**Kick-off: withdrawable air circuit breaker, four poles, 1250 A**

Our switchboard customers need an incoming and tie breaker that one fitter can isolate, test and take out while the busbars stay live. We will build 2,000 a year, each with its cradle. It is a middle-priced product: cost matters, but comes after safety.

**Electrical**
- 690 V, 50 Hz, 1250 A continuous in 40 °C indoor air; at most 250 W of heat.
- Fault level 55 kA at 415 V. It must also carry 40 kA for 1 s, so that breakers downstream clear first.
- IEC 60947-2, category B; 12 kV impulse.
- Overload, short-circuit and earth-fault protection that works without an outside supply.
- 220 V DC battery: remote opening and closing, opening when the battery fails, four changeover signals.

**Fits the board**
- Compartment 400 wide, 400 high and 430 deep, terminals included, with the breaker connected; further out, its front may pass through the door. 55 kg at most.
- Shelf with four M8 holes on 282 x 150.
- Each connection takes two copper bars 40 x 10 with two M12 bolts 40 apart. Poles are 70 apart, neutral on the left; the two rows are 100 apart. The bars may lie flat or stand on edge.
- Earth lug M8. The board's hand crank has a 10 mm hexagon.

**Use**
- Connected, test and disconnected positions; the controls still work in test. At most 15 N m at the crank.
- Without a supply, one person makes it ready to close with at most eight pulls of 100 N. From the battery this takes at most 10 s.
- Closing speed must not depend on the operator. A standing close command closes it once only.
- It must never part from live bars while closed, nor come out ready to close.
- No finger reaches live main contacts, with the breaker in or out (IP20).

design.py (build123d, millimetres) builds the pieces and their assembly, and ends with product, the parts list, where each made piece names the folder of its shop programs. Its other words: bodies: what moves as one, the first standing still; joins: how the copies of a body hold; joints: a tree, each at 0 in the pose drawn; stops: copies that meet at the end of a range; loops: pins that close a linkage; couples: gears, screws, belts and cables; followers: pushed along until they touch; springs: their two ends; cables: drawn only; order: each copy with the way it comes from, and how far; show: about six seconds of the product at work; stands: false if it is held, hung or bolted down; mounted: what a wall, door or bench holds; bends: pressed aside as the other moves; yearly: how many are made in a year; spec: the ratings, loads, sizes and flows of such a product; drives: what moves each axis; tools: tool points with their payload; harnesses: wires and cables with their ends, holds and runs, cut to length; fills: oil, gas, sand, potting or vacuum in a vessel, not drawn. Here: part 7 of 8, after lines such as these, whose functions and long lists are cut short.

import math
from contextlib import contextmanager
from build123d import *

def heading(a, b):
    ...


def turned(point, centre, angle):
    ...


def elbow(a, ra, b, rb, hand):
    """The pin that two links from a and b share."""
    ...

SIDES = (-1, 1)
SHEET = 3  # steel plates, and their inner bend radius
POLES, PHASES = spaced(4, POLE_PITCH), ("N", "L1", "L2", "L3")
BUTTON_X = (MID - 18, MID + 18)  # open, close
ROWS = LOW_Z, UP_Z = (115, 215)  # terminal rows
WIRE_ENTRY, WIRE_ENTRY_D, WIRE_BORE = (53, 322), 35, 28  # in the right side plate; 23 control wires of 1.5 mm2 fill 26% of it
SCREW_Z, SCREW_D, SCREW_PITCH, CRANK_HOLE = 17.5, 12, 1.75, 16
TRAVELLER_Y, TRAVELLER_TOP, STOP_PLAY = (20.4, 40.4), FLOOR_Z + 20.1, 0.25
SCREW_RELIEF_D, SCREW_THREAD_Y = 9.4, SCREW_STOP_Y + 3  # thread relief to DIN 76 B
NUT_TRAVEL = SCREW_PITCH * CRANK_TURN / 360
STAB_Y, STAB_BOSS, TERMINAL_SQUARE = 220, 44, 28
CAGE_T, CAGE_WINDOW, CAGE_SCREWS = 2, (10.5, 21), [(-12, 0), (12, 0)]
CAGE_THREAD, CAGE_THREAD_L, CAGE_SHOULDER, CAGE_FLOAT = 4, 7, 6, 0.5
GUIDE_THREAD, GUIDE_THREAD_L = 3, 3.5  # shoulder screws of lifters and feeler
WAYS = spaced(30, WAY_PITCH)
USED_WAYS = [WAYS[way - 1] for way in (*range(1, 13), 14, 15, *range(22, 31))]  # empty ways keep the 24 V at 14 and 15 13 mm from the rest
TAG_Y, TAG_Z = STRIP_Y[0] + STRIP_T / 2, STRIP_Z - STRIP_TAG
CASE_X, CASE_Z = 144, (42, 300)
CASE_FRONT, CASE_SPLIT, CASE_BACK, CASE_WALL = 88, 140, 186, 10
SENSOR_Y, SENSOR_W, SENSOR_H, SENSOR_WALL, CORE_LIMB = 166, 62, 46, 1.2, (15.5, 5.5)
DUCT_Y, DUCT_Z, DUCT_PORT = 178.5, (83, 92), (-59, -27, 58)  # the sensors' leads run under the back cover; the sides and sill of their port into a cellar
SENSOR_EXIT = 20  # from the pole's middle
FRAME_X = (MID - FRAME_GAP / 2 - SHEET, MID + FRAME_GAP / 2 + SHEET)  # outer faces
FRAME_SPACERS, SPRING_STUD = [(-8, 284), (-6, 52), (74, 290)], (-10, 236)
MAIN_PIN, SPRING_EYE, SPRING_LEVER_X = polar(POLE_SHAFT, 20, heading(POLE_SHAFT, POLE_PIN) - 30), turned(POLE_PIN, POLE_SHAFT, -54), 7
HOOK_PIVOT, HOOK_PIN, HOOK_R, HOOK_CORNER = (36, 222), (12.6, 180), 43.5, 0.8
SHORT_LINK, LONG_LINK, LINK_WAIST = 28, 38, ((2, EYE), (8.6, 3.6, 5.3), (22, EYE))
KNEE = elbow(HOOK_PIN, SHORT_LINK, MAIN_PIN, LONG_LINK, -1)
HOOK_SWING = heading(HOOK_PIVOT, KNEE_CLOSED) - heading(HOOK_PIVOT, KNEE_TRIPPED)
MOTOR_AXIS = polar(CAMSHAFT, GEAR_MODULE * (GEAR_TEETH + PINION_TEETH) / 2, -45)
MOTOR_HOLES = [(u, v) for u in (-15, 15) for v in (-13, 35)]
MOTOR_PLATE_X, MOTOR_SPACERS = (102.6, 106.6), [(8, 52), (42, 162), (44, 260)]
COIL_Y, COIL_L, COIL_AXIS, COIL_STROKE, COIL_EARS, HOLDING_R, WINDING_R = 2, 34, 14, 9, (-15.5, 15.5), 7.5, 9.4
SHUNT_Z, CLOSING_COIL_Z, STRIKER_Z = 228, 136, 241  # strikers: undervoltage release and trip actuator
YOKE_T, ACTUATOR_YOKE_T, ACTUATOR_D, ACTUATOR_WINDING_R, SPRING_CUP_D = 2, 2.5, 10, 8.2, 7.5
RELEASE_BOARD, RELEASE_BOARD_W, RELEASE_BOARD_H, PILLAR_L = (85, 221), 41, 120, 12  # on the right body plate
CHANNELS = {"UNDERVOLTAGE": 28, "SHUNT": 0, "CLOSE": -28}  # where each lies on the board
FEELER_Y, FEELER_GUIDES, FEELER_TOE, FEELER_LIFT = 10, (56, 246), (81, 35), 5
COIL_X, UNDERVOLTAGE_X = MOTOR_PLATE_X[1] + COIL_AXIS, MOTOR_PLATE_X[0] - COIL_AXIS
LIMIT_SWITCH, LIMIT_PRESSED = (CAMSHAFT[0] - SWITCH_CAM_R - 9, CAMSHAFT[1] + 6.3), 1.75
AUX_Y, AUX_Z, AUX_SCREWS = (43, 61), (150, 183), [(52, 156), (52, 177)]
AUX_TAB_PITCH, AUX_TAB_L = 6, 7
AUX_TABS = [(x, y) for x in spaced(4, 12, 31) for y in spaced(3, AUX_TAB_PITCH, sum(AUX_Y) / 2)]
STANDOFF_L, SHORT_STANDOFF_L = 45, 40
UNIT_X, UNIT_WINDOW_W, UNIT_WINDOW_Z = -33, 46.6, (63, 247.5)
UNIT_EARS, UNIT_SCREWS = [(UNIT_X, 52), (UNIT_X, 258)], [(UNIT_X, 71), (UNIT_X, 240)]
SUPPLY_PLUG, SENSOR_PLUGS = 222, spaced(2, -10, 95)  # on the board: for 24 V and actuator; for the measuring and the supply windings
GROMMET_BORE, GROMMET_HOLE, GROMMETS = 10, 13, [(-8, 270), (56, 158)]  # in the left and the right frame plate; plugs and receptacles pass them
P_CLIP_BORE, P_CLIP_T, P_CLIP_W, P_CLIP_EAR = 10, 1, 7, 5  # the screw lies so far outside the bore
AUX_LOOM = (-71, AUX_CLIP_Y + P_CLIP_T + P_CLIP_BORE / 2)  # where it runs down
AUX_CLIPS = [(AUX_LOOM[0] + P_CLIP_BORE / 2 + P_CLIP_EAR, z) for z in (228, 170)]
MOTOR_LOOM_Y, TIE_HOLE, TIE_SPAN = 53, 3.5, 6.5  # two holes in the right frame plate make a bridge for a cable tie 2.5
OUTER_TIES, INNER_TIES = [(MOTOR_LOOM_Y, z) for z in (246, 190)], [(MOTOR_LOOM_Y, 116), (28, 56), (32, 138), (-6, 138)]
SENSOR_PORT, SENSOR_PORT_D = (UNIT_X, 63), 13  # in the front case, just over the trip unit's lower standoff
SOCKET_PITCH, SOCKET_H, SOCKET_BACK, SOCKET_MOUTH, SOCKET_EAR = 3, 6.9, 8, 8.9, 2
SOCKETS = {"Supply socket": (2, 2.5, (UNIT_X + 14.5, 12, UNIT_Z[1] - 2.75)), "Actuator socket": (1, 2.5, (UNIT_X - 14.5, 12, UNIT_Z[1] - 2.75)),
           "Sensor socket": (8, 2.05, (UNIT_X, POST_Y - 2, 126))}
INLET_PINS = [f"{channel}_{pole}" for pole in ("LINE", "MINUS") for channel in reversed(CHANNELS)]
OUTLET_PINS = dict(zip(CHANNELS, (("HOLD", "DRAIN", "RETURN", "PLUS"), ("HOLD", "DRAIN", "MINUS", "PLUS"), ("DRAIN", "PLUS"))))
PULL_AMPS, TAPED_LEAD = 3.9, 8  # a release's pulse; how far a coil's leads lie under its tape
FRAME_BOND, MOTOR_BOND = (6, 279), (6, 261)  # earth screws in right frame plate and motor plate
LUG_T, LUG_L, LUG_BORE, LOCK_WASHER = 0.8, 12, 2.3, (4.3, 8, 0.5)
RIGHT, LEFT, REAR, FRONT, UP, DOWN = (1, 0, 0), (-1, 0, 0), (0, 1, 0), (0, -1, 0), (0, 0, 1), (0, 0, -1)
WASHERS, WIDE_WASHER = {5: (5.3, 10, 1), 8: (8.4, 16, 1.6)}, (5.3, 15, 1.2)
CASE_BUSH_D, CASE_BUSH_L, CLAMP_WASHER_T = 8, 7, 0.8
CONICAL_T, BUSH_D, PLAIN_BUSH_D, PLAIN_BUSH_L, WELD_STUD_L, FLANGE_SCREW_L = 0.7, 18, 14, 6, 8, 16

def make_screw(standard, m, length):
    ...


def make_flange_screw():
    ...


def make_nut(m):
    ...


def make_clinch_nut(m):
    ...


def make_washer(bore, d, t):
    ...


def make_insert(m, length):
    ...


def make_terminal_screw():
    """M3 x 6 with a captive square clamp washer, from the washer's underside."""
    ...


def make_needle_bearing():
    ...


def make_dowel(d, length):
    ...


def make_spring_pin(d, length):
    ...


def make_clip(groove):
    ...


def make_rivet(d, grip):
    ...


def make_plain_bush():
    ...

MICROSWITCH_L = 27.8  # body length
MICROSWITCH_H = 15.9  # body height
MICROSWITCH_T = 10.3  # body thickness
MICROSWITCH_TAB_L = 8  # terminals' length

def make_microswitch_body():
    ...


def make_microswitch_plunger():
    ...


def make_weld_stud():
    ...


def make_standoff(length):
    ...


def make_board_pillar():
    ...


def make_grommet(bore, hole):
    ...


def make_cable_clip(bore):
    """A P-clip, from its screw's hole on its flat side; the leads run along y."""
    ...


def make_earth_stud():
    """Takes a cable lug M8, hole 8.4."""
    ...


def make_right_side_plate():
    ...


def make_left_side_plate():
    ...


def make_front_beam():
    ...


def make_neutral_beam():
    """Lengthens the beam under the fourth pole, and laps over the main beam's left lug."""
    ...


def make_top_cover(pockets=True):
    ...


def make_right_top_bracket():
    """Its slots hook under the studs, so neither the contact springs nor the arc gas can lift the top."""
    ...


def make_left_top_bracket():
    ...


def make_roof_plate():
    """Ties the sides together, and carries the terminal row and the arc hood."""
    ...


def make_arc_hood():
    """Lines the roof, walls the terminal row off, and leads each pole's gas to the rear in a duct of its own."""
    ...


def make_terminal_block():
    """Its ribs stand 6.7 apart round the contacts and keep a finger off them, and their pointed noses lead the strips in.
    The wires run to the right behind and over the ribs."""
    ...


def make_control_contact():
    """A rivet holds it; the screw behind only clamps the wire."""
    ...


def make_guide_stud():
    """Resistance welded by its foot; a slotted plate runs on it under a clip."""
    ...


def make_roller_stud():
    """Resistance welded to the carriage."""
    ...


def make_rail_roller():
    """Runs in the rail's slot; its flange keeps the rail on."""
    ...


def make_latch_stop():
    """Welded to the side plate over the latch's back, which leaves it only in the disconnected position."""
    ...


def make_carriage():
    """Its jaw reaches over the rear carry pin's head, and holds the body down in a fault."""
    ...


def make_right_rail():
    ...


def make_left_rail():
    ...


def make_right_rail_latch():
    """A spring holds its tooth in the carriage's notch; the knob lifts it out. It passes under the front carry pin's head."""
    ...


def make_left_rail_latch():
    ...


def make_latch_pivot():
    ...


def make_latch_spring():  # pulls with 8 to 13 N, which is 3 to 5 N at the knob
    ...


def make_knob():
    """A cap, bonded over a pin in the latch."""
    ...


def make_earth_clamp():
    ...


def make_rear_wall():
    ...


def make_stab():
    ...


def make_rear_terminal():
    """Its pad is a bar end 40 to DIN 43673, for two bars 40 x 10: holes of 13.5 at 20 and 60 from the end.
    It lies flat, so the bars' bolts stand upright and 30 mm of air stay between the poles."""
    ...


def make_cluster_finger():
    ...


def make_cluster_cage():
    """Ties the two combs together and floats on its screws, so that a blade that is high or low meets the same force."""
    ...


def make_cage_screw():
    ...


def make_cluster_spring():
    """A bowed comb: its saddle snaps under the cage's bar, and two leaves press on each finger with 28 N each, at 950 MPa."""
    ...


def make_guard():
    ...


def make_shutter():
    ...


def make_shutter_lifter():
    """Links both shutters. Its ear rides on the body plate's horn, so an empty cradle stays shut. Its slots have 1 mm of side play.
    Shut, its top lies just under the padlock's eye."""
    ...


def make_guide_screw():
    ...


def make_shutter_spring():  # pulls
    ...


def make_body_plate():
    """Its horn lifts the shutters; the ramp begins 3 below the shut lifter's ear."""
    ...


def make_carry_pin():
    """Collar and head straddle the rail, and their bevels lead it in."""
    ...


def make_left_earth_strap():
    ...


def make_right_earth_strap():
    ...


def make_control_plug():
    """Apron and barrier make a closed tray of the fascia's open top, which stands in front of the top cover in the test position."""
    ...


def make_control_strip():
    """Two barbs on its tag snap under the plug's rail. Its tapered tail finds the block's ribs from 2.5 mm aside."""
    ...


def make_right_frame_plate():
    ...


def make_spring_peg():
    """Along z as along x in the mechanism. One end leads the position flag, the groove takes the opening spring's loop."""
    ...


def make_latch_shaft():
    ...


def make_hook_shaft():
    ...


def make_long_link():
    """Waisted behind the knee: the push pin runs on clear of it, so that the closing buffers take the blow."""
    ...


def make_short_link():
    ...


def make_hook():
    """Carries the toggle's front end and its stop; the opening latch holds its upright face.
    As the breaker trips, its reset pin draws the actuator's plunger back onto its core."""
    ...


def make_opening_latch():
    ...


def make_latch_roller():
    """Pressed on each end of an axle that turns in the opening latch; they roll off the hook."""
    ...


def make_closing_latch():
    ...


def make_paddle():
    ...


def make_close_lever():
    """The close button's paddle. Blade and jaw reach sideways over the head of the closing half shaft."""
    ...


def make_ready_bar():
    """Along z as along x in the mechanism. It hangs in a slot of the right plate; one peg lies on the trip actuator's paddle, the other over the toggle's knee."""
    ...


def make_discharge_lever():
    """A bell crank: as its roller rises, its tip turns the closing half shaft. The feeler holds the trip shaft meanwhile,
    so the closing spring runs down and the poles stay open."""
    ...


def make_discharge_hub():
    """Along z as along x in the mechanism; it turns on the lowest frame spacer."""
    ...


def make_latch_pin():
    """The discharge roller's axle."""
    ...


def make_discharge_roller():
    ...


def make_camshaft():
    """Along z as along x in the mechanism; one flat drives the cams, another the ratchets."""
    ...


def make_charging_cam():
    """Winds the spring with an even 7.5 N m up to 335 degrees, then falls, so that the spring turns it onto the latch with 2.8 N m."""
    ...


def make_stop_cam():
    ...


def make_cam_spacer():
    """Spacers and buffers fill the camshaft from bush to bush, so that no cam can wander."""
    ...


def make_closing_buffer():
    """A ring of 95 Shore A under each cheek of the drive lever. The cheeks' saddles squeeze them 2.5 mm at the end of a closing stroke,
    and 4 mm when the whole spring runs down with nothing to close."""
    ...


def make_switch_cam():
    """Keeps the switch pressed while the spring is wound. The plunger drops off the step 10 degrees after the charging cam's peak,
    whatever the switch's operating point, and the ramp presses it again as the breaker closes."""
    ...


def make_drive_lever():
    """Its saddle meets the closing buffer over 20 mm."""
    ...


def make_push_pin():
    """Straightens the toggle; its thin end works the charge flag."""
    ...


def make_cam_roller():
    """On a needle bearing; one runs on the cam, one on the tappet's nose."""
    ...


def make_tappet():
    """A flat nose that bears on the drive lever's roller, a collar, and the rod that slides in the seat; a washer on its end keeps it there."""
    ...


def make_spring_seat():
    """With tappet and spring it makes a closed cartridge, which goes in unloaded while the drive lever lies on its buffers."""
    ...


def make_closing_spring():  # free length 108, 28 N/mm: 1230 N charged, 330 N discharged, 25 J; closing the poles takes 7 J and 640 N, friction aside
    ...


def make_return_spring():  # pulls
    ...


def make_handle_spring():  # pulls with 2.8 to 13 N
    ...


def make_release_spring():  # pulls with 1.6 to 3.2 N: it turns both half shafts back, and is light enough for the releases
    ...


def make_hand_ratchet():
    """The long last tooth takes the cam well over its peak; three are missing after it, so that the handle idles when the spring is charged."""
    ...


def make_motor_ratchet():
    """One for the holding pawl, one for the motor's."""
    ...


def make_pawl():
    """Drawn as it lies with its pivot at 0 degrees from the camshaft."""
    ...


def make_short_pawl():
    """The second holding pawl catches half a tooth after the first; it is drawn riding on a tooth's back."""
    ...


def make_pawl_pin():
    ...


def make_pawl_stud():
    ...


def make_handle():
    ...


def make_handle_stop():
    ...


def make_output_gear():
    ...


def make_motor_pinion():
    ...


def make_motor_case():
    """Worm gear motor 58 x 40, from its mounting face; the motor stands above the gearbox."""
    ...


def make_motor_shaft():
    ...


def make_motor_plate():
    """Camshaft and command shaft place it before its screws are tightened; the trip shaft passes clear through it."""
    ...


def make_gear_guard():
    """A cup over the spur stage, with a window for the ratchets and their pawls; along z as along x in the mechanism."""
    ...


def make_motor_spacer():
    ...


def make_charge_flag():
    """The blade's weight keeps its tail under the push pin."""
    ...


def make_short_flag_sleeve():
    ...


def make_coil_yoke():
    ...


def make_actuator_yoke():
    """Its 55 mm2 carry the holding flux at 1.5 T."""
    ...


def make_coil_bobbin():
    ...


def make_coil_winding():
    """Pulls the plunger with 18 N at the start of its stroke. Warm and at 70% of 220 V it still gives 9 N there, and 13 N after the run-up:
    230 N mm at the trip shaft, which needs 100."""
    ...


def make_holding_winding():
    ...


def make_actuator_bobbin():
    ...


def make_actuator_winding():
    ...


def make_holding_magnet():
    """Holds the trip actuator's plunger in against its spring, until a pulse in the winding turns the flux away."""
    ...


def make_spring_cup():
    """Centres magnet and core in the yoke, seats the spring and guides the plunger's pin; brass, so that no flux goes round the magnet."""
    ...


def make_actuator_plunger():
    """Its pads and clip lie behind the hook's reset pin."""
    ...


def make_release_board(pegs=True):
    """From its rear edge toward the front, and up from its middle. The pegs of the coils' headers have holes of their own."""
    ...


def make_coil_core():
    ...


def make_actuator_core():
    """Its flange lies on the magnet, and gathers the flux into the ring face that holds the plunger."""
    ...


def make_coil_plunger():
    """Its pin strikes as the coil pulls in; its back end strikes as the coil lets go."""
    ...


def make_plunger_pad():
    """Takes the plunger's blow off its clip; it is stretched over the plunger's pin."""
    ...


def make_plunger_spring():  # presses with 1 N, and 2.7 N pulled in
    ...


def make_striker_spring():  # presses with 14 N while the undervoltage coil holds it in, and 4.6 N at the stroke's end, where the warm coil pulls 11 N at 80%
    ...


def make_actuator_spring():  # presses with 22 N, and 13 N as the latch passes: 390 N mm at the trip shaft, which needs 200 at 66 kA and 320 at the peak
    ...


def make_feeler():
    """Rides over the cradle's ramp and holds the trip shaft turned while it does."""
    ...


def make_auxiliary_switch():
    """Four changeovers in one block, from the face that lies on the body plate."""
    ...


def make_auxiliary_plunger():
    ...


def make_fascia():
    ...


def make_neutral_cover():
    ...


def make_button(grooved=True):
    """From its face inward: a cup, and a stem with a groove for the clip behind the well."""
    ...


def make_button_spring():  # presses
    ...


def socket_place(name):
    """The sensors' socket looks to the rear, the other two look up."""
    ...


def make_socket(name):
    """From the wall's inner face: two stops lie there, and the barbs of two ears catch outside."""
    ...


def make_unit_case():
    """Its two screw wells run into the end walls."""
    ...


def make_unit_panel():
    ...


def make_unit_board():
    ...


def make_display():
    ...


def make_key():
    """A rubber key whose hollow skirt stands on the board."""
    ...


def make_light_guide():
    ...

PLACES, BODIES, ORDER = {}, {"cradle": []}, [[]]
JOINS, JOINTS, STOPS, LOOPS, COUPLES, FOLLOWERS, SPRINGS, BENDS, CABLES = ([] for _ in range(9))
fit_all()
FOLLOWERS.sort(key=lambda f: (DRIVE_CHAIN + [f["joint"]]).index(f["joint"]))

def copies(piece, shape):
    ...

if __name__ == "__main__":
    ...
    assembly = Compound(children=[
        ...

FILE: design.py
        *copies("Closing latch", make_closing_latch()),  # Closing latch
        *copies("Return spring", make_return_spring()),  # Return spring
        *copies("Handle spring", make_handle_spring()),  # Handle spring
        *copies("Camshaft", make_camshaft()),  # Camshaft
        *copies("Charging cam", make_charging_cam()),  # Charging cam
        *copies("Closing buffer", make_closing_buffer()),  # Closing buffer
        *copies("Stop cam", make_stop_cam()),  # Stop cam
        *copies("Cam spacer", make_cam_spacer()),  # Cam spacer
        *copies("Switch cam", make_switch_cam()),  # Switch cam
        *copies("Drive lever", make_drive_lever()),  # Drive lever
        *copies("Pin 8x26", make_dowel(8, 26)),  # Pin 8x26
        *copies("Push pin", make_push_pin()),  # Push pin
        *copies("Hook shaft", make_hook_shaft()),  # Hook shaft
        *copies("Cam roller", make_cam_roller()),  # Cam roller
        *copies("Needle bearing", make_needle_bearing()),  # Needle bearing
        *copies("Hook", make_hook()),  # Hook
        *copies("Pin 6x12", make_dowel(6, 12)),  # Pin 6x12
        *copies("Pin 4x24", make_dowel(4, 24)),  # Pin 4x24
        *copies("Short link", make_short_link()),  # Short link
        *copies("Long link", make_long_link()),  # Long link
        *copies("Latch shaft", make_latch_shaft()),  # Latch shaft
        *copies("Opening latch", make_opening_latch()),  # Opening latch
        *copies("Pin 5x12", make_dowel(5, 12)),  # Pin 5x12
        *copies("Latch roller", make_latch_roller()),  # Latch roller
        *copies("Spring seat", make_spring_seat()),  # Spring seat
        *copies("Closing spring", make_closing_spring()),  # Closing spring
        *copies("Tappet", make_tappet()),  # Tappet
        *copies("Wide washer", make_washer(*WIDE_WASHER)),  # Wide washer
        *copies("Paddle", make_paddle()),  # Paddle
        *copies("Charge flag", make_charge_flag()),  # Charge flag
        *copies("Close lever", make_close_lever()),  # Close lever
        *copies("Ready bar", make_ready_bar()),  # Ready bar
        *copies("Discharge hub", make_discharge_hub()),  # Discharge hub
        *copies("Discharge lever", make_discharge_lever()),  # Discharge lever
        *copies("Discharge roller", make_discharge_roller()),  # Discharge roller
        *copies("Latch pin", make_latch_pin()),  # Latch pin
        *copies("Short flag sleeve", make_short_flag_sleeve()),  # Short flag sleeve
        *copies("Release spring", make_release_spring()),  # Release spring
        *copies("Right frame plate", make_right_frame_plate()),  # Right frame plate
        *copies("Handle stop", make_handle_stop()),  # Handle stop
        *copies("Pawl stud", make_pawl_stud()),  # Pawl stud
        *copies("Motor spacer", make_motor_spacer()),  # Motor spacer
        *copies("Sunk screw M4x10", make_screw("ISO10642", 4, 10)),  # Sunk screw M4x10
        *copies("Coil yoke", make_coil_yoke()),  # Coil yoke
        *copies("Actuator yoke", make_actuator_yoke()),  # Actuator yoke
        *copies("Spring cup", make_spring_cup()),  # Spring cup
        *copies("Holding magnet", make_holding_magnet()),  # Holding magnet
        *copies("Actuator bobbin", make_actuator_bobbin()),  # Actuator bobbin
        *copies("Actuator winding", make_actuator_winding()),  # Actuator winding
        *copies("Coil core", make_coil_core()),  # Coil core
        *copies("Actuator core", make_actuator_core()),  # Actuator core
        *copies("Striker spring", make_striker_spring()),  # Striker spring
        *copies("Actuator spring", make_actuator_spring()),  # Actuator spring
        *copies("Actuator plunger", make_actuator_plunger()),  # Actuator plunger
        *copies("Plunger pad", make_plunger_pad()),  # Plunger pad
        *copies("Clip 2.3", make_clip(2.3)),  # Clip 2.3
        *copies("Pan screw M3x5", make_screw("ISO7045", 3, 5)),  # Pan screw M3x5
        *copies("Limit switch", make_microswitch_body()),  # Limit switch
        *copies("Limit plunger", make_microswitch_plunger()),  # Limit plunger
        *copies("Pan screw M3x14", make_screw("ISO7045", 3, 14)),  # Pan screw M3x14
        *copies("Cap screw M5x8", make_screw("ISO4762", 5, 8)),  # Cap screw M5x8
        *copies("Spring peg", make_spring_peg()),  # Spring peg
        *copies("Handle", make_handle()),  # Handle
        *copies("Pawl", make_pawl()),  # Pawl
        *copies("Pawl pin", make_pawl_pin()),  # Pawl pin
        *copies("Hand ratchet", make_hand_ratchet()),  # Hand ratchet
        *copies("Short pawl", make_short_pawl()),  # Short pawl
        *copies("Washer M5", make_washer(*WASHERS[5])),  # Washer M5
        *copies("Motor ratchet", make_motor_ratchet()),  # Motor ratchet
        *copies("Motor plate", make_motor_plate()),  # Motor plate
        *copies("Plain bush", make_plain_bush()),  # Plain bush
        *copies("Motor case", make_motor_case()),  # Motor case
        *copies("Motor shaft", make_motor_shaft()),  # Motor shaft
        *copies("Motor pinion", make_motor_pinion()),  # Motor pinion
        *copies("Output gear", make_output_gear()),  # Output gear
        *copies("Gear guard", make_gear_guard()),  # Gear guard
        *copies("Coil bobbin", make_coil_bobbin()),  # Coil bobbin
        *copies("Coil winding", make_coil_winding()),  # Coil winding
        *copies("Holding winding", make_holding_winding()),  # Holding winding
        *copies("Coil plunger", make_coil_plunger()),  # Coil plunger
        *copies("Plunger spring", make_plunger_spring()),  # Plunger spring
        *copies("Feeler", make_feeler()),  # Feeler
        *copies("Guide screw", make_guide_screw()),  # Guide screw
        *copies("Control plug", make_control_plug()),  # Control plug
        *copies("Control strip", make_control_strip()),  # Control strip
        *copies("Pan screw M3x8", make_screw("ISO7045", 3, 8)),  # Pan screw M3x8
        *copies("Left earth strap", make_left_earth_strap()),  # Left earth strap
        *copies("Right earth strap", make_right_earth_strap()),  # Right earth strap
        *copies("Cap screw M5x12", make_screw("ISO4762", 5, 12)),  # Cap screw M5x12
        *copies("Body plate", make_body_plate()),  # Body plate
        *copies("Carry pin", make_carry_pin()),  # Carry pin
        *copies("Button screw M5x8", make_screw("ISO7380", 5, 8)),  # Button screw M5x8
        *copies("Board pillar", make_board_pillar()),  # Board pillar
        *copies("Release board", make_release_board()),  # Release board
        *copies("Auxiliary switch", make_auxiliary_switch()),  # Auxiliary switch
        *copies("Auxiliary plunger", make_auxiliary_plunger()),  # Auxiliary plunger
        *copies("Standoff", make_standoff(STANDOFF_L)),  # Standoff
        *copies("Short standoff", make_standoff(SHORT_STANDOFF_L)),  # Short standoff
        *copies("Cable clip 10", make_cable_clip(P_CLIP_BORE)),  # Cable clip 10
        *copies("Unit panel", make_unit_panel()),  # Unit panel
        *copies("Light guide", make_light_guide()),  # Light guide
        *copies("Key", make_key()),  # Key
        *copies("Unit board", make_unit_board()),  # Unit board
        *copies("Display", make_display()),  # Display
        *copies("Unit case", make_unit_case()),  # Unit case
        *copies("Supply socket", make_socket("Supply socket")),  # Supply socket
        *copies("Actuator socket", make_socket("Actuator socket")),  # Actuator socket
        *copies("Sensor socket", make_socket("Sensor socket")),  # Sensor socket
        *copies("Fascia", make_fascia()),  # Fascia
        *copies("Button spring", make_button_spring()),  # Button spring
        *copies("Open button", make_button()),  # Open button
        *copies("Close button", make_button()),  # Close button
        *copies("Neutral cover", make_neutral_cover()),  # Neutral cover
        *copies("Rear wall", make_rear_wall()),  # Rear wall
        *copies("Stab", make_stab()),  # Stab
        *copies("Cluster cage", make_cluster_cage()),  # Cluster cage
        *copies("Cage screw", make_cage_screw()),  # Cage screw
        *copies("Cluster finger", make_cluster_finger()),  # Cluster finger
        *copies("Cluster spring", make_cluster_spring()),  # Cluster spring
        *copies("Flange screw", make_flange_screw()),  # Flange screw
        *copies("Rear terminal", make_rear_terminal()),  # Rear terminal
        *copies("Guard", make_guard()),  # Guard
        *copies("Tapping screw 3.5x13", make_screw("TAPPING", 3.5, 13)),  # Tapping screw 3.5x13
        *copies("Shutter lifter", make_shutter_lifter()),  # Shutter lifter
        *copies("Shutter", make_shutter()),  # Shutter
        *copies("Rivet 3x5", make_rivet(3, 5)),  # Rivet 3x5
        *copies("Rivet 2x5", make_rivet(2, 5)),  # Rivet 2x5
        *copies("Shutter spring", make_shutter_spring()),  # Shutter spring
        *copies("Left side plate", make_left_side_plate()),  # Left side plate
        *copies("Clinch nut M5", make_clinch_nut(5)),  # Clinch nut M5
        *copies("Guide stud", make_guide_stud()),  # Guide stud
        *copies("Weld stud", make_weld_stud()),  # Weld stud
        *copies("Latch stop", make_latch_stop()),  # Latch stop
        *copies("Earth clamp", make_earth_clamp()),  # Earth clamp
        *copies("Carriage", make_carriage()),  # Carriage
        *copies("Roller stud", make_roller_stud()),  # Roller stud
        *copies("Rail roller", make_rail_roller()),  # Rail roller
        *copies("Clip 6", make_clip(6)),  # Clip 6
        *copies("Clip 8", make_clip(8)),  # Clip 8
        *copies("Left rail", make_left_rail()),  # Left rail
        *copies("Left rail latch", make_left_rail_latch()),  # Left rail latch
        *copies("Latch pivot", make_latch_pivot()),  # Latch pivot
        *copies("Latch spring", make_latch_spring()),  # Latch spring
        *copies("Spring pin 3x6", make_spring_pin(3, 6)),  # Spring pin 3x6
        *copies("Spring pin 3x10", make_spring_pin(3, 10)),  # Spring pin 3x10
        *copies("Knob", make_knob()),  # Knob
        *copies("Right side plate", make_right_side_plate()),  # Right side plate
        *copies("Earth stud", make_earth_stud()),  # Earth stud
        *copies("Washer M8", make_washer(*WASHERS[8])),  # Washer M8
        *copies("Nut M8", make_nut(8)),  # Nut M8
        *copies("Right rail", make_right_rail()),  # Right rail
        *copies("Right rail latch", make_right_rail_latch()),  # Right rail latch
        *copies("Cap screw M5x16", make_screw("ISO4762", 5, 16)),  # Cap screw M5x16
        *copies("Front beam", make_front_beam()),  # Front beam
        *copies("Neutral beam", make_neutral_beam()),  # Neutral beam
        *copies("Cap screw M4x8", make_screw("ISO4762", 4, 8)),  # Cap screw M4x8
        *copies("Terminal block", make_terminal_block()),  # Terminal block
        *copies("Insert M3x4", make_insert(3, 4)),  # Insert M3x4
        *copies("Control contact", make_control_contact()),  # Control contact
        *copies("Terminal screw", make_terminal_screw()),  # Terminal screw
        *copies("Arc hood", make_arc_hood()),  # Arc hood
        *copies("Roof plate", make_roof_plate()),  # Roof plate
        *copies("Tapping screw 4.2x13", make_screw("TAPPING", 4.2, 13)),  # Tapping screw 4.2x13
        *copies("Left top bracket", make_left_top_bracket()),  # Left top bracket
        *copies("Right top bracket", make_right_top_bracket()),  # Right top bracket
        *copies("Top cover", make_top_cover()),  # Top cover
        *copies("Cap screw M3x6", make_screw("ISO4762", 3, 6)),  # Cap screw M3x6
        *copies("Wire grommet", make_grommet(WIRE_BORE, WIRE_ENTRY_D)),  # Wire grommet
        *copies("Nut M5", make_nut(5)),  # Nut M5
    ])


def made(material, finish, *names, **more):
    return {name: {"folder": name.lower().replace(" ", "_"), "material": material, "finish": finish, **more} for name in names}


def standard(name):
    """A fastener, from its name: "Cap screw M6x20" is ISO4762 M6x20."""
    kind, size = name.rsplit(" ", 1)
    return {"bought": f"{STANDARDS[kind]} {size}"}


def thread(male, d, start, end):
    return {"male": male, "d": d, "pitch": {3: 0.5, 4: 0.7, 5: 0.8, 6: 1, 8: 1.25, 12: SCREW_PITCH}[d], "from": start, "to": end}


def reset(share):
    """The hook on its way back after a trip; the toggle folds, and the poles stay open on their buffers."""
    pin = turned(MAIN_PIN, HOOK_PIVOT, share * HOOK_SWING)
    return {"hook": -share * HOOK_SWING, "toggle": heading(HOOK_PIN, elbow(HOOK_PIN, SHORT_LINK, pin, LONG_LINK, -1)) - heading(HOOK_PIN, KNEE)}


# ---------------------------------------------------------------- wiring
# All of it lies in the body and none crosses a joint: the sliding contacts are the only way to the cradle, whose terminals the switchboard's builder wires.
# The wire is UL 1569 (300 V, 105 C), but for the sensors' pairs. All receptacles are insulated, and each wire to a control strip is marked with its way.
HARNESSES = []


def harness(name, after, ends, holds, runs, **conductors):
    HARNESSES.append({"name": name, "after": after, "ends": ends, "holds": holds, "runs": runs, **conductors})


def terminal(on, by, at, out, **more):
    return {"on": on, "by": by, "at": at, "out": out, **more}


def breakout(at, along):
    return {"at": at, "along": along}


def tie(on, at, along, **more):
    return {"tie": on, "at": at, "along": along, **more}


def run(cover, *via):
    """Ends and holds in turn, with the free length and the places that the wires are led through between them."""
    return {"via": list(via), **({"cover": cover} if cover else {})}


def tags(*ways, **more):
    """A receptacle on the control strip of each of these ways."""
    return {f"way{way}": terminal(f"Control strip-{USED_WAYS.index(WAYS[way - 1]) + 1}", "spade 2.8", (WAYS[way - 1], TAG_Y, TAG_Z), DOWN, row=RIGHT, **more)
            for way in ways}


def socket_end(name, mates, inside=False, **more):
    """The plug in a socket of the trip unit; or the socket itself, where its own wires leave it."""
    face, columns = Plane(socket_place(name)), SOCKETS[name][0]
    by, row = f"Micro-Fit 2x{columns}", tuple(face.x_dir if columns > 1 else face.y_dir)
    if inside:
        return terminal("Unit case-1", by, tuple(face.offset(-SOCKET_BACK).origin), tuple(-face.z_dir), row=row, drawn=f"{name}-1", mates=mates, **more)
    return terminal(f"{name}-1", by, tuple(face.offset(SOCKET_MOUTH).origin), tuple(face.z_dir), row=row, mates=mates, **more)


def coil_leads(winding, x, y, z):
    """A coil's leads start at its rear, and its outer tape holds them, so that no pull reaches the magnet wire."""
    return terminal(winding, "lead", (x, y, z), FRONT, row=RIGHT), {"by": "tape", "on": winding, "at": (x, y - TAPED_LEAD, z), "along": FRONT}


def wire_sensors():
    """Each potted sensor comes with two twisted pairs. They are laid in the rear case's duct, sleeved, threaded through a cellar, and then get their one plug.
    The slack behind the trip unit lets it be drawn forward and unplugged."""
    def pair(one, other, nets, pins, ways, colour, amps):
        return {"kind": "2x0.22 PTFE twisted pair", "d": 2, "from": one, "to": other,
                "cores": [[net, str(a), str(b), shade, amps] for net, a, b, shade in zip(nets, pins, ways, (colour, "white"))]}

    outer, inner = [], []
    for k, phase in enumerate(PHASES):
        windings = (("supply", (f"CT_{phase}_A", f"CT_{phase}_B"), "red", 0.2), ("measuring", (f"DI_{phase}", "MIDDLE"), "blue", 0.001))
        for n, (header, nets, colour, amps) in enumerate(windings):
            ways = (4 * n + k + 1, 4 * n + k + 9)
            outer.append(pair(phase, "unit", nets, (2 * n + 1, 2 * n + 2), ways, colour, amps))
            inner.append(pair(header, "socket", nets, (2 * k + 1, 2 * k + 2), ways, colour, amps))
    y, z, port, exits = (DUCT_Y + CASE_BACK) / 2, sum(DUCT_Z) / 2 - 0.5, sum(DUCT_PORT[:2]) / 2, [x + SENSOR_EXIT for x in POLES]
    ends = {phase: terminal(f"Sensor case-{k}", "lead", (x, y + 0.5, LOW_Z - SENSOR_H / 2), (math.copysign(0.8, port - x), 0, -1), row=RIGHT)
            for k, (phase, x) in enumerate(zip(PHASES, exits), 1)}
    holds = {"join2": breakout((exits[2] - 18, y, z), LEFT), "join1": breakout((exits[1] - 15, y, z - 1.5), (-1, 0, -0.3)), "port": breakout((port, y - 0.5, 73), (-0.25, 0, -1)),
             "post": tie("Standoff-6", (UNIT_X, 72, UNIT_EARS[0][1] + 7), FRONT, after="Standoff-6")}
    harness("Sensor loom", "@front case", {**ends, "unit": socket_end("Sensor socket", "Sensor pigtail.socket", fitted_in_place=True)}, holds,
            [run("", "L3", 90, (exits[3] - 14, y, z), "join2"), run("", "L2", 20, "join2"), run("", "join2", 67.5, "join1"), run("", "L1", 17, "join1"),
             run("", "join1", 19, "port"), run("", "N", 52, (exits[0] + 14, y, z), (port - 12, y, z - 0.5), "port"),
             run("braid", "port", 117, (port, 166, 61), (UNIT_X, CASE_FRONT + CASE_WALL, SENSOR_PORT[1]), "post"),
             run("ties", "post", 102, (UNIT_X, 54, 72), (UNIT_X, 60, 92), (UNIT_X, 77, 112), "unit")], cables=outer)
    harness("Sensor pigtail", "@board",
            {"supply": {"board": "Unit board-1", "ref": "J2", "keyed": "black housing"}, "measuring": {"board": "Unit board-1", "ref": "J3", "keyed": "white housing"},
             "socket": socket_end("Sensor socket", "Sensor loom.unit", True)}, {"fork": breakout((UNIT_X, 12, 92), (0, 1, -0.3))},
            [run("", "supply", 23, "fork"), run("", "measuring", 25, "fork"), run("ties", "fork", 92, (UNIT_X, 32, 94), (UNIT_X, 24, 107), (UNIT_X, 10, 117), "socket")],
            cables=inner)


def wire_motor():
    """Tied to the right frame plate before that goes on, as the mechanism then hides the limit switch. Once the spring is charged, way 23 reports it."""
    x, (y, z), outer, inner = FRAME_X[1] - SHEET - MICROSWITCH_T / 2, LIMIT_SWITCH, FRAME_X[1] + 1.5, FRAME_X[1] - SHEET - 1.5
    plate, (spacer_y, spacer_z) = "Right frame plate-1", MOTOR_SPACERS[1]
    ends = {**tags(22, 23, 24, after="@control plug"),
            "common": terminal("Limit switch-1", "spade 4.8", (x, y - MICROSWITCH_H / 2 - MICROSWITCH_TAB_L, z + 9), FRONT, row=RIGHT),
            **{throw: terminal("Limit switch-1", "spade 4.8", (x, y + v, z - MICROSWITCH_L / 2 - MICROSWITCH_TAB_L), DOWN, row=RIGHT)
               for throw, v in (("nc", 4.5), ("no", -1.5))},
            **{pole: terminal("Motor case-1", "flag 2.8", (MOTOR_PLATE_X[1] + 16.5, MOTOR_AXIS[0] + 10 * s, MOTOR_AXIS[1] + 96), LEFT, after="@motor plate")
               for s, pole in zip(SIDES, ("plus", "minus"))}}
    holds = {"top": breakout((outer + 2, MOTOR_LOOM_Y, 266), DOWN), "fork": breakout((outer + 4.5, MOTOR_LOOM_Y - 1, 173), DOWN),
             "inside": breakout((inner - 3, MOTOR_LOOM_Y, 149), DOWN), "motor": breakout((105, 57, 160), (1, 0.4, 0)),
             "spacer": tie("Motor spacer-2", (86, spacer_y + 6, spacer_z), RIGHT),
             **{f"outer{k}": tie(plate, (outer, *p), DOWN) for k, p in enumerate(OUTER_TIES, 1)},
             **{f"inner{k}": tie(plate, (inner, *p), DOWN if p[0] == MOTOR_LOOM_Y else FRONT) for k, p in enumerate(INNER_TIES, 1)}}
    runs = [run("", "way22", 34, (64, 47, 280), "top"), run("", "way23", 28, (69, 47, 279), "top"), run("", "way24", 25, "top"),
            run("ties", "top", 20, "outer1", 56, "outer2", 18, "fork"), run("", "fork", 32, (FRAME_X[1] - SHEET / 2, *GROMMETS[1]), "inside"),
            run("twisted", "inside", 33, "inner1", 74, (inner, MOTOR_LOOM_Y, 78), "inner2"),
            run("", "inner2", 27, "nc"), run("", "inner2", 32, "no"),
            run("", "inside", 26.5, "inner3", 38, "inner4", 42, (inner - 1, -20, 132), (x, -28.5, 119), "common"),
            run("twisted", "fork", 18, "spacer", 22, "motor"), run("", "motor", 15.5, "plus"), run("", "motor", 26, "minus")]
    wires = [["MOTOR_LINE", "way22.1", "common.1", "AWG20 red", 0.3], ["CHARGED", "nc.1", "way23.1", "AWG20 violet", 0.3],
             ["MOTOR_PLUS", "no.1", "plus.1", "AWG20 orange", 0.3], ["MOTOR_MINUS", "minus.1", "way24.1", "AWG20 blue", 0.3]]
    harness("Motor loom", "Limit switch-1", ends, holds, runs, wires=wires)


def wire_earth():
    """Bonds the motor plate, with motor and releases, to the mechanism, whether the spacers' screws are tight or not."""
    lugs = (("motor", "Motor plate-1", MOTOR_PLATE_X[1], MOTOR_BOND), ("frame", "Right frame plate-1", FRAME_X[1], FRAME_BOND))
    ends = {name: terminal(plate, "ring M4", (x + LUG_T + LUG_BORE / 2, y, z + LUG_L), UP, drawn=f"Earth lug-{k}") for k, (name, plate, x, (y, z)) in enumerate(lugs, 1)}
    harness("Earth bond", "Earth lug-2", ends, {}, [run("", "motor", 61, (90, FRAME_BOND[0], 301), "frame")], wires=[["PE", "motor.1", "frame.1", "1.5 mm2 green-yellow"]])

def wire_releases():
    """Ways 25 to 30 feed the release board, a pair for each channel. Each coil has a plug of its own, which is reached from the front."""
    board, ways, later = "Release board-1", range(25, 31), "@right body plate"
    feeds = [(f"{channel}_{pole}", colour) for channel in CHANNELS for pole, colour in (("LINE", "red"), ("MINUS", "blue"))]
    harness("Release loom", board, {"board": {"board": board, "ref": "J1"}, **tags(*ways, after=later)}, {"fan": breakout((101, 56, 275), REAR)},
            [*[run("", f"way{way}", length, "fan") for way, length in zip(ways, (33, 27, 23, 23, 27, 34))], run("ties", "fan", 19, "board")],
            wires=[[net, f"way{way}.1", f"board.{INLET_PINS.index(net) + 1}", f"AWG20 {colour}", PULL_AMPS] for (net, colour), way in zip(feeds, ways)])
    leads = {"PLUS": ("red", PULL_AMPS), "DRAIN": ("black", PULL_AMPS), "HOLD": ("white", 0.01), "RETURN": ("blue", 0.01), "MINUS": ("blue", 0.01)}
    coils = (("Holding winding-1", UNDERVOLTAGE_X, STRIKER_Z + WINDING_R + 2, (72, (92, 15, 266), (105, 16, 276), (121, 20, 272))),
             ("Holding winding-2", COIL_X, SHUNT_Z - WINDING_R - 2, (42, (123, 13, 209))),
             ("Coil winding-3", COIL_X, CLOSING_COIL_Z + HOLDING_R + 1.5, (54, (123, 12, 160))))
    for n, ((channel, pins), (winding, x, z, way)) in enumerate(zip(OUTLET_PINS.items(), coils), 2):
        start, tape = coil_leads(winding, x, COIL_Y + COIL_L - 6, z)
        plug = {"board": board, "ref": f"J{n}", "after": later, "keyed": "its leads reach no other header"}
        harness(f"{channel.capitalize()} coil leads", winding, {"coil": start, "board": plug}, {"tape": tape},
                [run("", "coil", TAPED_LEAD, "tape"), run("twisted", "tape", *way, "board")],
                wires=[[f"{channel}_{net}", f"coil.{k}", f"board.{k}", f"AWG20 {leads[net][0]}", leads[net][1]] for k, net in enumerate(pins, 1)])


def wire_auxiliary_switch():
    """Ways 1 to 12: common, normally closed and normally open of each changeover in turn."""
    (x, y), top, foot, columns = AUX_LOOM, 271, 112, [u - CASE_X for u, _ in AUX_TABS[::3]]
    ends = {**tags(*range(1, 13)),
            **{f"tab{way}": terminal("Auxiliary switch-1", "spade 4.8", (u - CASE_X, v, AUX_Z[0] - AUX_TAB_L), DOWN, row=RIGHT) for way, (u, v) in enumerate(AUX_TABS, 1)}}
    holds = {"left": breakout((-102, y, top), RIGHT), "turn": breakout((-84, y, top), RIGHT), "right": breakout((-50, y, top), LEFT),
             "bend": breakout((-65, y, top - 7), (-1, 0, -1)), "neck": breakout((x, y, 246), DOWN),
             **{f"clip{k}": {"by": f"Cable clip 10-{k}", "at": (x, y, z), "along": DOWN} for k, (_, z) in enumerate(AUX_CLIPS, 1)},
             "fork4": breakout((x - 6, y, foot + 5), (-1, 0, -1)), **{f"fork{k}": breakout((columns[k - 1] + 16, y, foot), LEFT) for k in (3, 2)}}
    fan = {"left": {1: 32, 2: 26}, "turn": {3: 33, 4: 27}, "neck": {5: 49, 6: 47, 7: 45, 8: 45}, "bend": {9: 30, 10: 34}, "right": {11: 25, 12: 31}}
    drops = (("fork2", 38), ("fork2", 28), ("fork3", 28), ("fork4", 30))  # to each changeover's middle tab; its outer two take 1 more
    runs = [*[run("", f"way{way}", length, *[((WAYS[way - 1] + x) / 2, y, top + 1)] * (hold == "neck"), hold) for hold, lengths in fan.items() for way, length in lengths.items()],
            run("ties", "left", 18, "turn", 31, "neck"), run("ties", "right", 17, "bend", 20, "neck"),
            run("ties", "neck", 18, "clip1", 58, "clip2", 55, "fork4", 15, "fork3", 12, "fork2"),
            *[run("", hold, length + (n != 2), f"tab{3 * k + n}") for k, (hold, length) in enumerate(drops) for n in (1, 2, 3)]]
    wires = [[f"AUX{k + 1}_{pin}", f"way{3 * k + n}.1", f"tab{3 * k + n}.1", f"AWG18 {colour}", 6]
             for k in range(4) for n, (pin, colour) in enumerate((("COM", "black"), ("NC", "grey"), ("NO", "white")), 1)]
    harness("Auxiliary loom", "Cable clip 10-2", ends, holds, runs, wires=wires)


def wire_trip_unit():
    """Pigtails join its board to the sockets in its case, so that it is closed and tested on the bench; each socket has a size of its own."""
    def wires(nets, ones, others):
        return [[net, one, other, f"AWG24 {colour}", amps] for (net, colour, amps), one, other in zip(nets, ones, others)]

    supply, actuator = (("AUX", "red", 0.2), ("GND", "black", 0.2)), (("+24V", "orange", 1), ("COIL", "brown", 1))
    harness("Supply pigtail", "@board",
            {"board": {"board": "Unit board-1", "ref": "J1"}, "supply": socket_end("Supply socket", "Supply lead.unit", True),
             "actuator": socket_end("Actuator socket", "Actuator lead.unit", True)}, {"fork": breakout((UNIT_X, 2, SUPPLY_PLUG - 6), (0, 1, -1))},
            [run("", "board", 15, "fork"),
             *[run("twisted", "fork", 80, (UNIT_X + 6 * s, 20, 200), (UNIT_X + 14 * s, 28, 214), name) for s, name in zip(SIDES, ("actuator", "supply"))]],
            wires=wires(supply + actuator, [f"board.{k}" for k in range(1, 5)], ("supply.1", "supply.3", "actuator.1", "actuator.2")))
    harness("Supply lead", "@trip unit", {**tags(14, 15), "unit": socket_end("Supply socket", "Supply pigtail.supply")}, {"pair": breakout((-9, 31, 277), FRONT)},
            [run("", "way14", 16, "pair"), run("", "way15", 16, "pair"), run("twisted", "pair", 33, (-14, 18, 280), "unit")],
            wires=wires(supply, ("way14.1", "way15.1"), ("unit.1", "unit.3")))
    (y, z), (start, tape) = FRAME_SPACERS[0], coil_leads("Actuator winding-1", BUTTON_X[1], 23, STRIKER_Z + ACTUATOR_WINDING_R + 1.2)
    harness("Actuator lead", "@right frame plate", {"coil": start, "unit": socket_end("Actuator socket", "Supply pigtail.actuator", after="@trip unit")},
            {"tape": tape, **{f"tie{k}": tie("Frame spacer-1", (x, y, z - 6.3), LEFT) for k, x in enumerate((42, 24), 1)}},
            [run("", "coil", TAPED_LEAD, "tape"),
             run("twisted", "tape", 43, (52, 0, 262), "tie1", 18, "tie2", 90, (FRAME_X[0], *GROMMETS[0]), (-25, -6, 275), (-43, 7, 278), "unit")],
            wires=wires(actuator, ("coil.1", "coil.2"), ("unit.1", "unit.2")))


for wire in (wire_sensors, wire_motor, wire_earth, wire_releases, wire_auxiliary_switch, wire_trip_unit):
    wire()
STANDARDS = {"Cap screw": "ISO4762", "Button screw": "ISO7380", "Sunk screw": "ISO10642", "Pan screw": "ISO7045", "Tapping screw": "TAPPING",
             "Nut": "ISO4032", "Washer": "ISO7089", "Clip": "DIN6799", "Pin": "ISO2338", "Insert": "INSERT", "Clinch nut": "CLINCH", "Rivet": "RIVET"}
PALE, BLACK, ZINC, SILVER = "#dedcde plastic", "#303030 plastic", "zinc steel", "silver"
GEAR_MOTOR = "worm gear motor 220 V DC, 50 rpm, 2 N m, 58 x 40, shaft 8 mm"
MICROSWITCH = "snap-action microswitch V3, plunger, 16 A 250 V, tabs 4.8"
SWITCH_BLOCK = "auxiliary switch block, 4 changeover contacts, 6 A 250 V, plunger"

PIECES = {
    **made("galvanised steel DX51D", ZINC, "Right side plate", "Left side plate", "Floor", "Right top bracket", "Left top bracket", "Roof plate",
           "Right rail", "Left rail", "Earth clamp", "Interlock ramp", "Discharge ramp", "Body plate"),
    **made("mild steel S235", ZINC, "Motor plate", "Feeler", "Discharge lever"),
    **made("cold-heading steel C10C", ZINC, "Guide screw", "Cage screw"),
    **made("bolt steel 23MnB4", "blackened steel", "Link pin"),
    **made("structural steel S355", ZINC, "Front angle", "Left frame plate", "Right frame plate", "Pole shaft", "Pole lever", "Main lever",
           "Drive lever", "Carriage", "Right rail latch", "Left rail latch", "Racking link"),
    **made("structural steel S355", "grey paint", "Racking arm", "Arm pin"),
    **made("alloy steel 42CrMo4", "grey paint", "Cross shaft"),
    **made("sintered steel", "blackened steel", "Racking block"),
    **made("steel DC01", ZINC, "Splitter", "Arc runner", "Coil yoke", "Actuator yoke"),
    **made("steel DC01", "nickel", "Arc horn"),
    **made("free-cutting steel 11SMnPb30", ZINC, "Handle stop", "Latch pin", "Latch pivot", "Frame spacer", "Spring stud", "Motor spacer", "Spring seat",
           "Coil core", "Actuator core", "Coil plunger", "Actuator plunger", "Carrier pin", "Command shaft", "Lock plunger", "Cam spacer"),
    **made("steel C45", "blackened steel", "Racking screw", "Pawl pin",
           "Pawl stud", "Lug bush", "Spring peg", "Lock ring", "Lock stud"),
    **made("steel C45", ZINC, "Index rod"),  # bright before the black beam
    **made("alloy steel 42CrMo4", "blackened steel", "Hook", "Opening latch", "Closing latch", "Trip shaft", "Close shaft", "Charging cam", "Stop cam",
           "Camshaft", "Rack", "Rack pinion", "Latch roller", "Hook shaft", "Latch shaft", "Long link", "Short link",
           "Pivot shaft", "Cam roller", "Tappet", "Push pin", "Hand ratchet", "Motor ratchet", "Pawl", "Short pawl", "Lock pawl", "Output gear", "Motor pinion"),
    **made("stainless steel 304", "stainless steel", "Cluster cage", "Guide stud", "Carry pin", "Roller stud", "Latch stop", "Chute mesh"),
    **made("stainless spring steel 301", "stainless steel", "Cluster spring", flexible=True),
    **made("spring steel", "steel", "Closing spring", "Opening spring", "Finger spring", "Return spring", "Handle spring", "Release spring", "Pawl spring", "Shutter spring",
           "Plunger spring", "Striker spring", "Actuator spring", "Button spring", "Lock spring", "Latch spring"),
    **made("brass C360", "brass", "Traveller", "Discharge hub", "Discharge roller", "Rail roller", "Screw bush", "Spring cup"),
    **made("phosphor bronze", "bronze", "Thrust spool"),
    **made("brass C260", SILVER, "Control strip"),
    **made("phosphor bronze", SILVER, "Control contact", flexible=True),
    **made("beryllium copper", SILVER, "Earth contact", flexible=True),
    **made("aramid paper", "#e6dcc0 plastic", "Spring shield", "Sensor lid"),
    **made("sintered bronze", "bronze", "Pillow block", "Bearing half", "Bearing cap"),
    **made("copper ETP", SILVER, "Stab", "Rear terminal", "Cluster finger", "Upper conductor", "Lower conductor"),
    **made("copper ETP", "copper", "Finger"),
    **made("copper ETP", "tin", "Left earth strap", "Right earth strap"),
    **made("silver contact AgNi", SILVER, "Moving pad"),
    **made("silver contact AgSnO2", SILVER, "Fixed pad"),
    **made("copper winding", "copper", "Supply winding", "Measuring winding", "Coil winding", "Holding winding", "Actuator winding"),
    **made("electrical steel M400-50A", "steel", "Sensor core"),
    **made("silicone", "white rubber", "Measuring former"),
    **made("silicone", "#8a8a8e rubber", "Key"),
    **made("rubber HNBR", "black rubber", "Opening buffer", "Plunger pad"),
    **made("rubber PU", "#b5651d rubber", "Closing buffer"),
    **made("SMC", "#484848 plastic", "Rear wall", "Front case", "Rear case", "Carrier"),
    **made("BMC", "#8c8c88 plastic", "Chute housing", "Chute lid", "Arc hood"),
    **made("GPO-3 laminate", "#a8322a plastic", "Guard", "Shutter", "Back cover", "Chute filter"),
    **made("G10 laminate", "#9aa86a plastic", "Shutter lifter", "Pole link"),
    **made("PC-ABS V0", PALE, "Fascia", "Neutral cover"),
    **made("PC-ABS V0", BLACK, "Front beam", "Neutral beam", "Unit case", "Position flag", "Charge flag", "Gear guard"),
    **made("PC-ABS V0", "#3c3c3c plastic", "Top cover"),
    **made("PC-ABS V0", "#5e5f63 plastic", "Unit panel"),
    **made("PC-ABS V0", "#c4262e plastic", "Knob", "Open button"),
    **made("PC-ABS V0", "#3f837c plastic", "Close button", folder="open_button"),
    **made("PC", "white plastic", "Light guide"),
    **made("PA6-GF30", "#66707a plastic", "Handle"),
    **made("PA6-GF30 V0", BLACK, "Terminal block", "Control plug", "Sensor case", "Coil bobbin", "Actuator bobbin", "Paddle", "Trip lever",
           "Close lever", "Ready bar", "Carrier washer"),
    **made("acetal (POM)", "white plastic", "Switch cam", "Long flag sleeve", "Short flag sleeve"),
    **made("FR4", "green", "Unit board", "Release board"),
    **{name: standard(name) for name in PLACES if name.rsplit(" ", 1)[0] in STANDARDS},
    **{name: {"bought": "slotted spring pin ISO 8752 " + name.split()[-1].replace("x", " x "), "material": "spring steel", "finish": "oiled spring steel",
              "flexible": True} for name in PLACES if name.startswith("Spring pin")},
    **{f"Pin {d}x{length}": {"bought": f"hardened dowel pin ISO 8734, {d} m6 x {length}", "material": "bearing steel 100Cr6", "finish": "steel", "grams": grams}
       for d, length, grams in ((8, 50, 19.7), (6, 12, 2.6), (4, 24, 2.4), (5, 12, 1.8), (8, 26, 10.2))},  # the fingers' axle, the toggle's stop, the reset pin, the rollers' axles
    "Needle bearing": {"bought": "drawn cup needle roller bearing HK 0810, 8 x 12 x 10", "material": "bearing steel 100Cr6", "finish": "steel", "grams": 3},
    "Outer ring": {"bought": "BEARING 688"},
    "Inner ring": {"bought": "BEARING 688"},
    "Case bush": {"bought": "self-tapping threaded insert M5, outside M8 x 1, 7 long", "material": "steel", "finish": ZINC, "grams": 1.5,
                  "threads": [thread(False, 5, (0, 0, 0), (0, 0, -CASE_BUSH_L)), {**thread(True, CASE_BUSH_D, (0, 0, 0), (0, 0, -CASE_BUSH_L)), "pitch": -1}]},
    "Terminal screw": {"bought": "terminal screw M3 x 6 with captive square clamp washer", "material": "steel", "finish": ZINC, "grams": 0.8,
                       "threads": [thread(True, 3, (0, 0, 0), (0, 0, CLAMP_WASHER_T - 6))]},
    "Wide washer": {"bought": "large washer ISO 7093, 5.3 x 15 x 1.2", "material": "steel", "finish": ZINC, "grams": 1.5},
    "Flange screw": {"bought": "button head screw with collar ISO 7380-2, M6 x 16", "material": "steel", "finish": ZINC, "grams": 5,
                     "threads": [thread(True, 6, (0, 0, -2), (0, 0, -FLANGE_SCREW_L))]},
    "Wire grommet": {"bought": "open grommet, bore 28, for a hole of 35 in 3 mm plate", "material": "rubber EPDM", "finish": "black rubber", "grams": 3},
    **{f"Insert M{m}x6": {"bought": f"knurled press-in insert for thermosets, M{m} x 6", "material": "brass", "finish": "brass",
                          "threads": [thread(False, m, (0, 0, 0), (0, 0, -6))]} for m in (3, 5)},
    "Conical washer": {"bought": "ribbed conical spring washer 6.4 x 10 x 0.7", "material": "spring steel", "finish": ZINC, "grams": 0.25},
    "Cable clip 10": {"bought": "nylon P-clip for 10 mm", "material": "pa6", "finish": "white plastic", "grams": 0.5},
    **{name: {"bought": f"Micro-Fit 3.0 plug housing with panel ears, Molex 43020, 2 x {columns} ways", "material": "pa6", "finish": "black plastic",
              "grams": round(0.4 + 0.25 * columns, 1)} for name, (columns, _, _) in SOCKETS.items()},
    "Lock washer": {"bought": "serrated lock washer DIN 6798 A 4.3", "material": "spring steel", "finish": ZINC, "grams": 0.1},
    "Earth lug": {"bought": "ring terminal DIN 46234, M4, 1.5 to 2.5 mm2, tinned", "material": "copper", "finish": "tin", "grams": 0.7},
    "Wrapped bush": {"bought": "wrapped bronze bush ISO 3547, 12 x 14 x 15, CuSn8", "material": "phosphor bronze", "finish": "bronze", "grams": 4.5},
    "Plain bush": {"bought": "sintered bronze bush 10 x 14 x 6", "material": "sintered bronze", "finish": "bronze", "grams": 3},
    "Bush": {"bought": "flanged sintered bush 12 x 18 x 8, flange 24 x 3", "material": "sintered bronze", "finish": "bronze", "grams": 11},
    "Grommet": {"bought": "open grommet, bore 10, for a hole of 13 in 3 mm plate", "material": "rubber EPDM", "finish": "black rubber", "grams": 0.6},
    "Weld stud": {"bought": "weld stud M5 x 8, ISO 13918 PT, steel 4.8, copper plated", "material": "mild steel S235", "finish": "copper plated steel",
                  "grams": 1.1, "threads": [thread(True, 5, (0, 0, 2), (0, 0, WELD_STUD_L))]},
    "Earth stud": {"bought": "weld stud ISO 13918 M8 x 20", "material": "steel", "finish": "copper", "grams": 8,
                   "threads": [thread(True, 8, (0, 0, 0.8), (0, 0, 20))]},
    **{name: {"bought": f"hexagon standoff M3 x {length}, male-female", "material": "steel", "finish": ZINC, "grams": length / 5,
              "threads": [thread(True, 3, (0, 0, 0), (0, 0, -5)), thread(False, 3, (0, 0, length), (0, 0, length - 8))]}
       for name, length in (("Standoff", STANDOFF_L), ("Short standoff", SHORT_STANDOFF_L))},
    "Board pillar": {"bought": "hexagon standoff M3 x 12, female-female", "material": "steel", "finish": ZINC, "grams": 2,
                     "threads": [thread(False, 3, (0, 0, 0), (0, 0, PILLAR_L))]},
    "Holding magnet": {"bought": "ring magnet NdFeB N35SH, 18 x 8 x 3, magnetised along its axis, nickel plated", "material": "NdFeB", "finish": "nickel", "grams": 4.6},
    "Motor case": {"bought": GEAR_MOTOR, "material": "steel", "finish": ZINC, "grams": 390, "threads": [thread(False, 4, (*p, 0), (*p, 7)) for p in MOTOR_HOLES]},
    "Motor shaft": {"bought": GEAR_MOTOR, "material": "steel", "finish": "steel", "grams": 10},
    "Limit switch": {"bought": MICROSWITCH, "material": "pbt", "finish": "black plastic", "grams": 6.1},
    "Limit plunger": {"bought": MICROSWITCH, "material": "pbt", "finish": "red plastic", "grams": 0.1},
    "Auxiliary switch": {"bought": SWITCH_BLOCK, "material": "pbt", "finish": "grey plastic", "grams": 60,
                         "threads": [thread(False, 3, (0, *p), (8, *p)) for p in AUX_SCREWS]},
    "Auxiliary plunger": {"bought": SWITCH_BLOCK, "material": "pbt", "finish": "red plastic", "grams": 0.4},
    "Display": {"bought": "graphic LCD module 2.4 inch with backlight, 3.3 V 0.2 W", "material": "glass", "finish": "#a6c4e0 plastic", "grams": 14},
}
for piece, threads in {  # where two made pieces screw together
    "Racking screw": [thread(True, SCREW_D, (0, 0, SCREW_THREAD_Y), (0, 0, TRAVELLER_Y[1] + NUT_TRAVEL))],
    "Traveller": [thread(False, SCREW_D, *[(0, y, SCREW_Z) for y in TRAVELLER_Y])],
    "Guide screw": [thread(True, GUIDE_THREAD, (0, 0, 0), (0, 0, -GUIDE_THREAD_L))],
    "Cage screw": [thread(True, CAGE_THREAD, (0, 0, 0), (0, 0, -CAGE_THREAD_L))],
    "Stab": [thread(False, CAGE_THREAD, (u, STAB_Y, v), (u, STAB_Y + CAGE_THREAD_L + 1, v)) for u, v in CAGE_SCREWS],
    "Left frame plate": [thread(False, GUIDE_THREAD, (0, FEELER_Y, z), (SHEET, FEELER_Y, z)) for z in FEELER_GUIDES],
}.items():
    PIECES[piece]["threads"] = threads

product = {
    "name": "Withdrawable air circuit breaker, four poles, 1250 A",
    "yearly": 2000,
    "pieces": PIECES,
    "bodies": BODIES,
    "joins": JOINS,  # besides these, screws in mechanism, poles and racking drive get thread locker; pivots, cams, ramps, latches and clusters are greased
    "joints": JOINTS,
    "stops": STOPS,
    "loops": LOOPS,
    "couples": COUPLES,
    "followers": FOLLOWERS,
    "springs": SPRINGS,
    "bends": BENDS,
    # Main circuit: 690 V, 1250 A from the switchboard's bars, through terminals, clusters, conductors, fingers and 28 braids a pole.
    # Control supply: 220 V DC from the switchboard's battery, each circuit fused there with 6 A, at the terminal row;
    #   sliding contacts carry it to the strips (ways 1 to 30 from the left).
    #   Motor, 0.3 A: way 22, limit switch, motor, way 24; once the spring is charged, the limit switch reports it at way 23.
    #   Auxiliary switch, 6 A: ways 1 to 12.
    #   Undervoltage release: ways 25, 26; shunt release: 27, 28; closing coil: 29, 30. Each has a channel of the release board,
    #   which gives its inner winding 3.9 A for 0.1 s. The releases' holding windings take 8.6 mA for as long as the command lasts;
    #   the closing coil has none, so one command closes the breaker once. The undervoltage channel picks up at 80% and drops out at 64%.
    # Trip unit: 24 V DC, 0.2 A at ways 14, 15, fused in the switchboard with 2 A, and from the sensors' supply windings. Each supply and measuring winding
    #   has a twisted pair to its board, and the board fires the trip actuator, 24 V, 1 A. The other ways are empty.
    # Earth: stud, side plates and floor, two combs, body plates, two straps, mechanism; a lead bonds the motor plate to the mechanism.
    "harnesses": HARNESSES,
    "cables": CABLES,  # the poles' bare copper braids, welded to fingers and lower conductors: parts of the main circuit, and of no harness
    "fills": [{"in": f"Sensor case-{n + 1}", "of": "epoxy potting", "litres": 0.019} for n in range(len(POLES))],  # under vacuum, 3 mm over the windings
    "drives": [{"joint": "motor", "by": ["Motor case-1", "Motor shaft-1"], "rated": 2, "peak": 5, "speed": 300, "brake": False}],
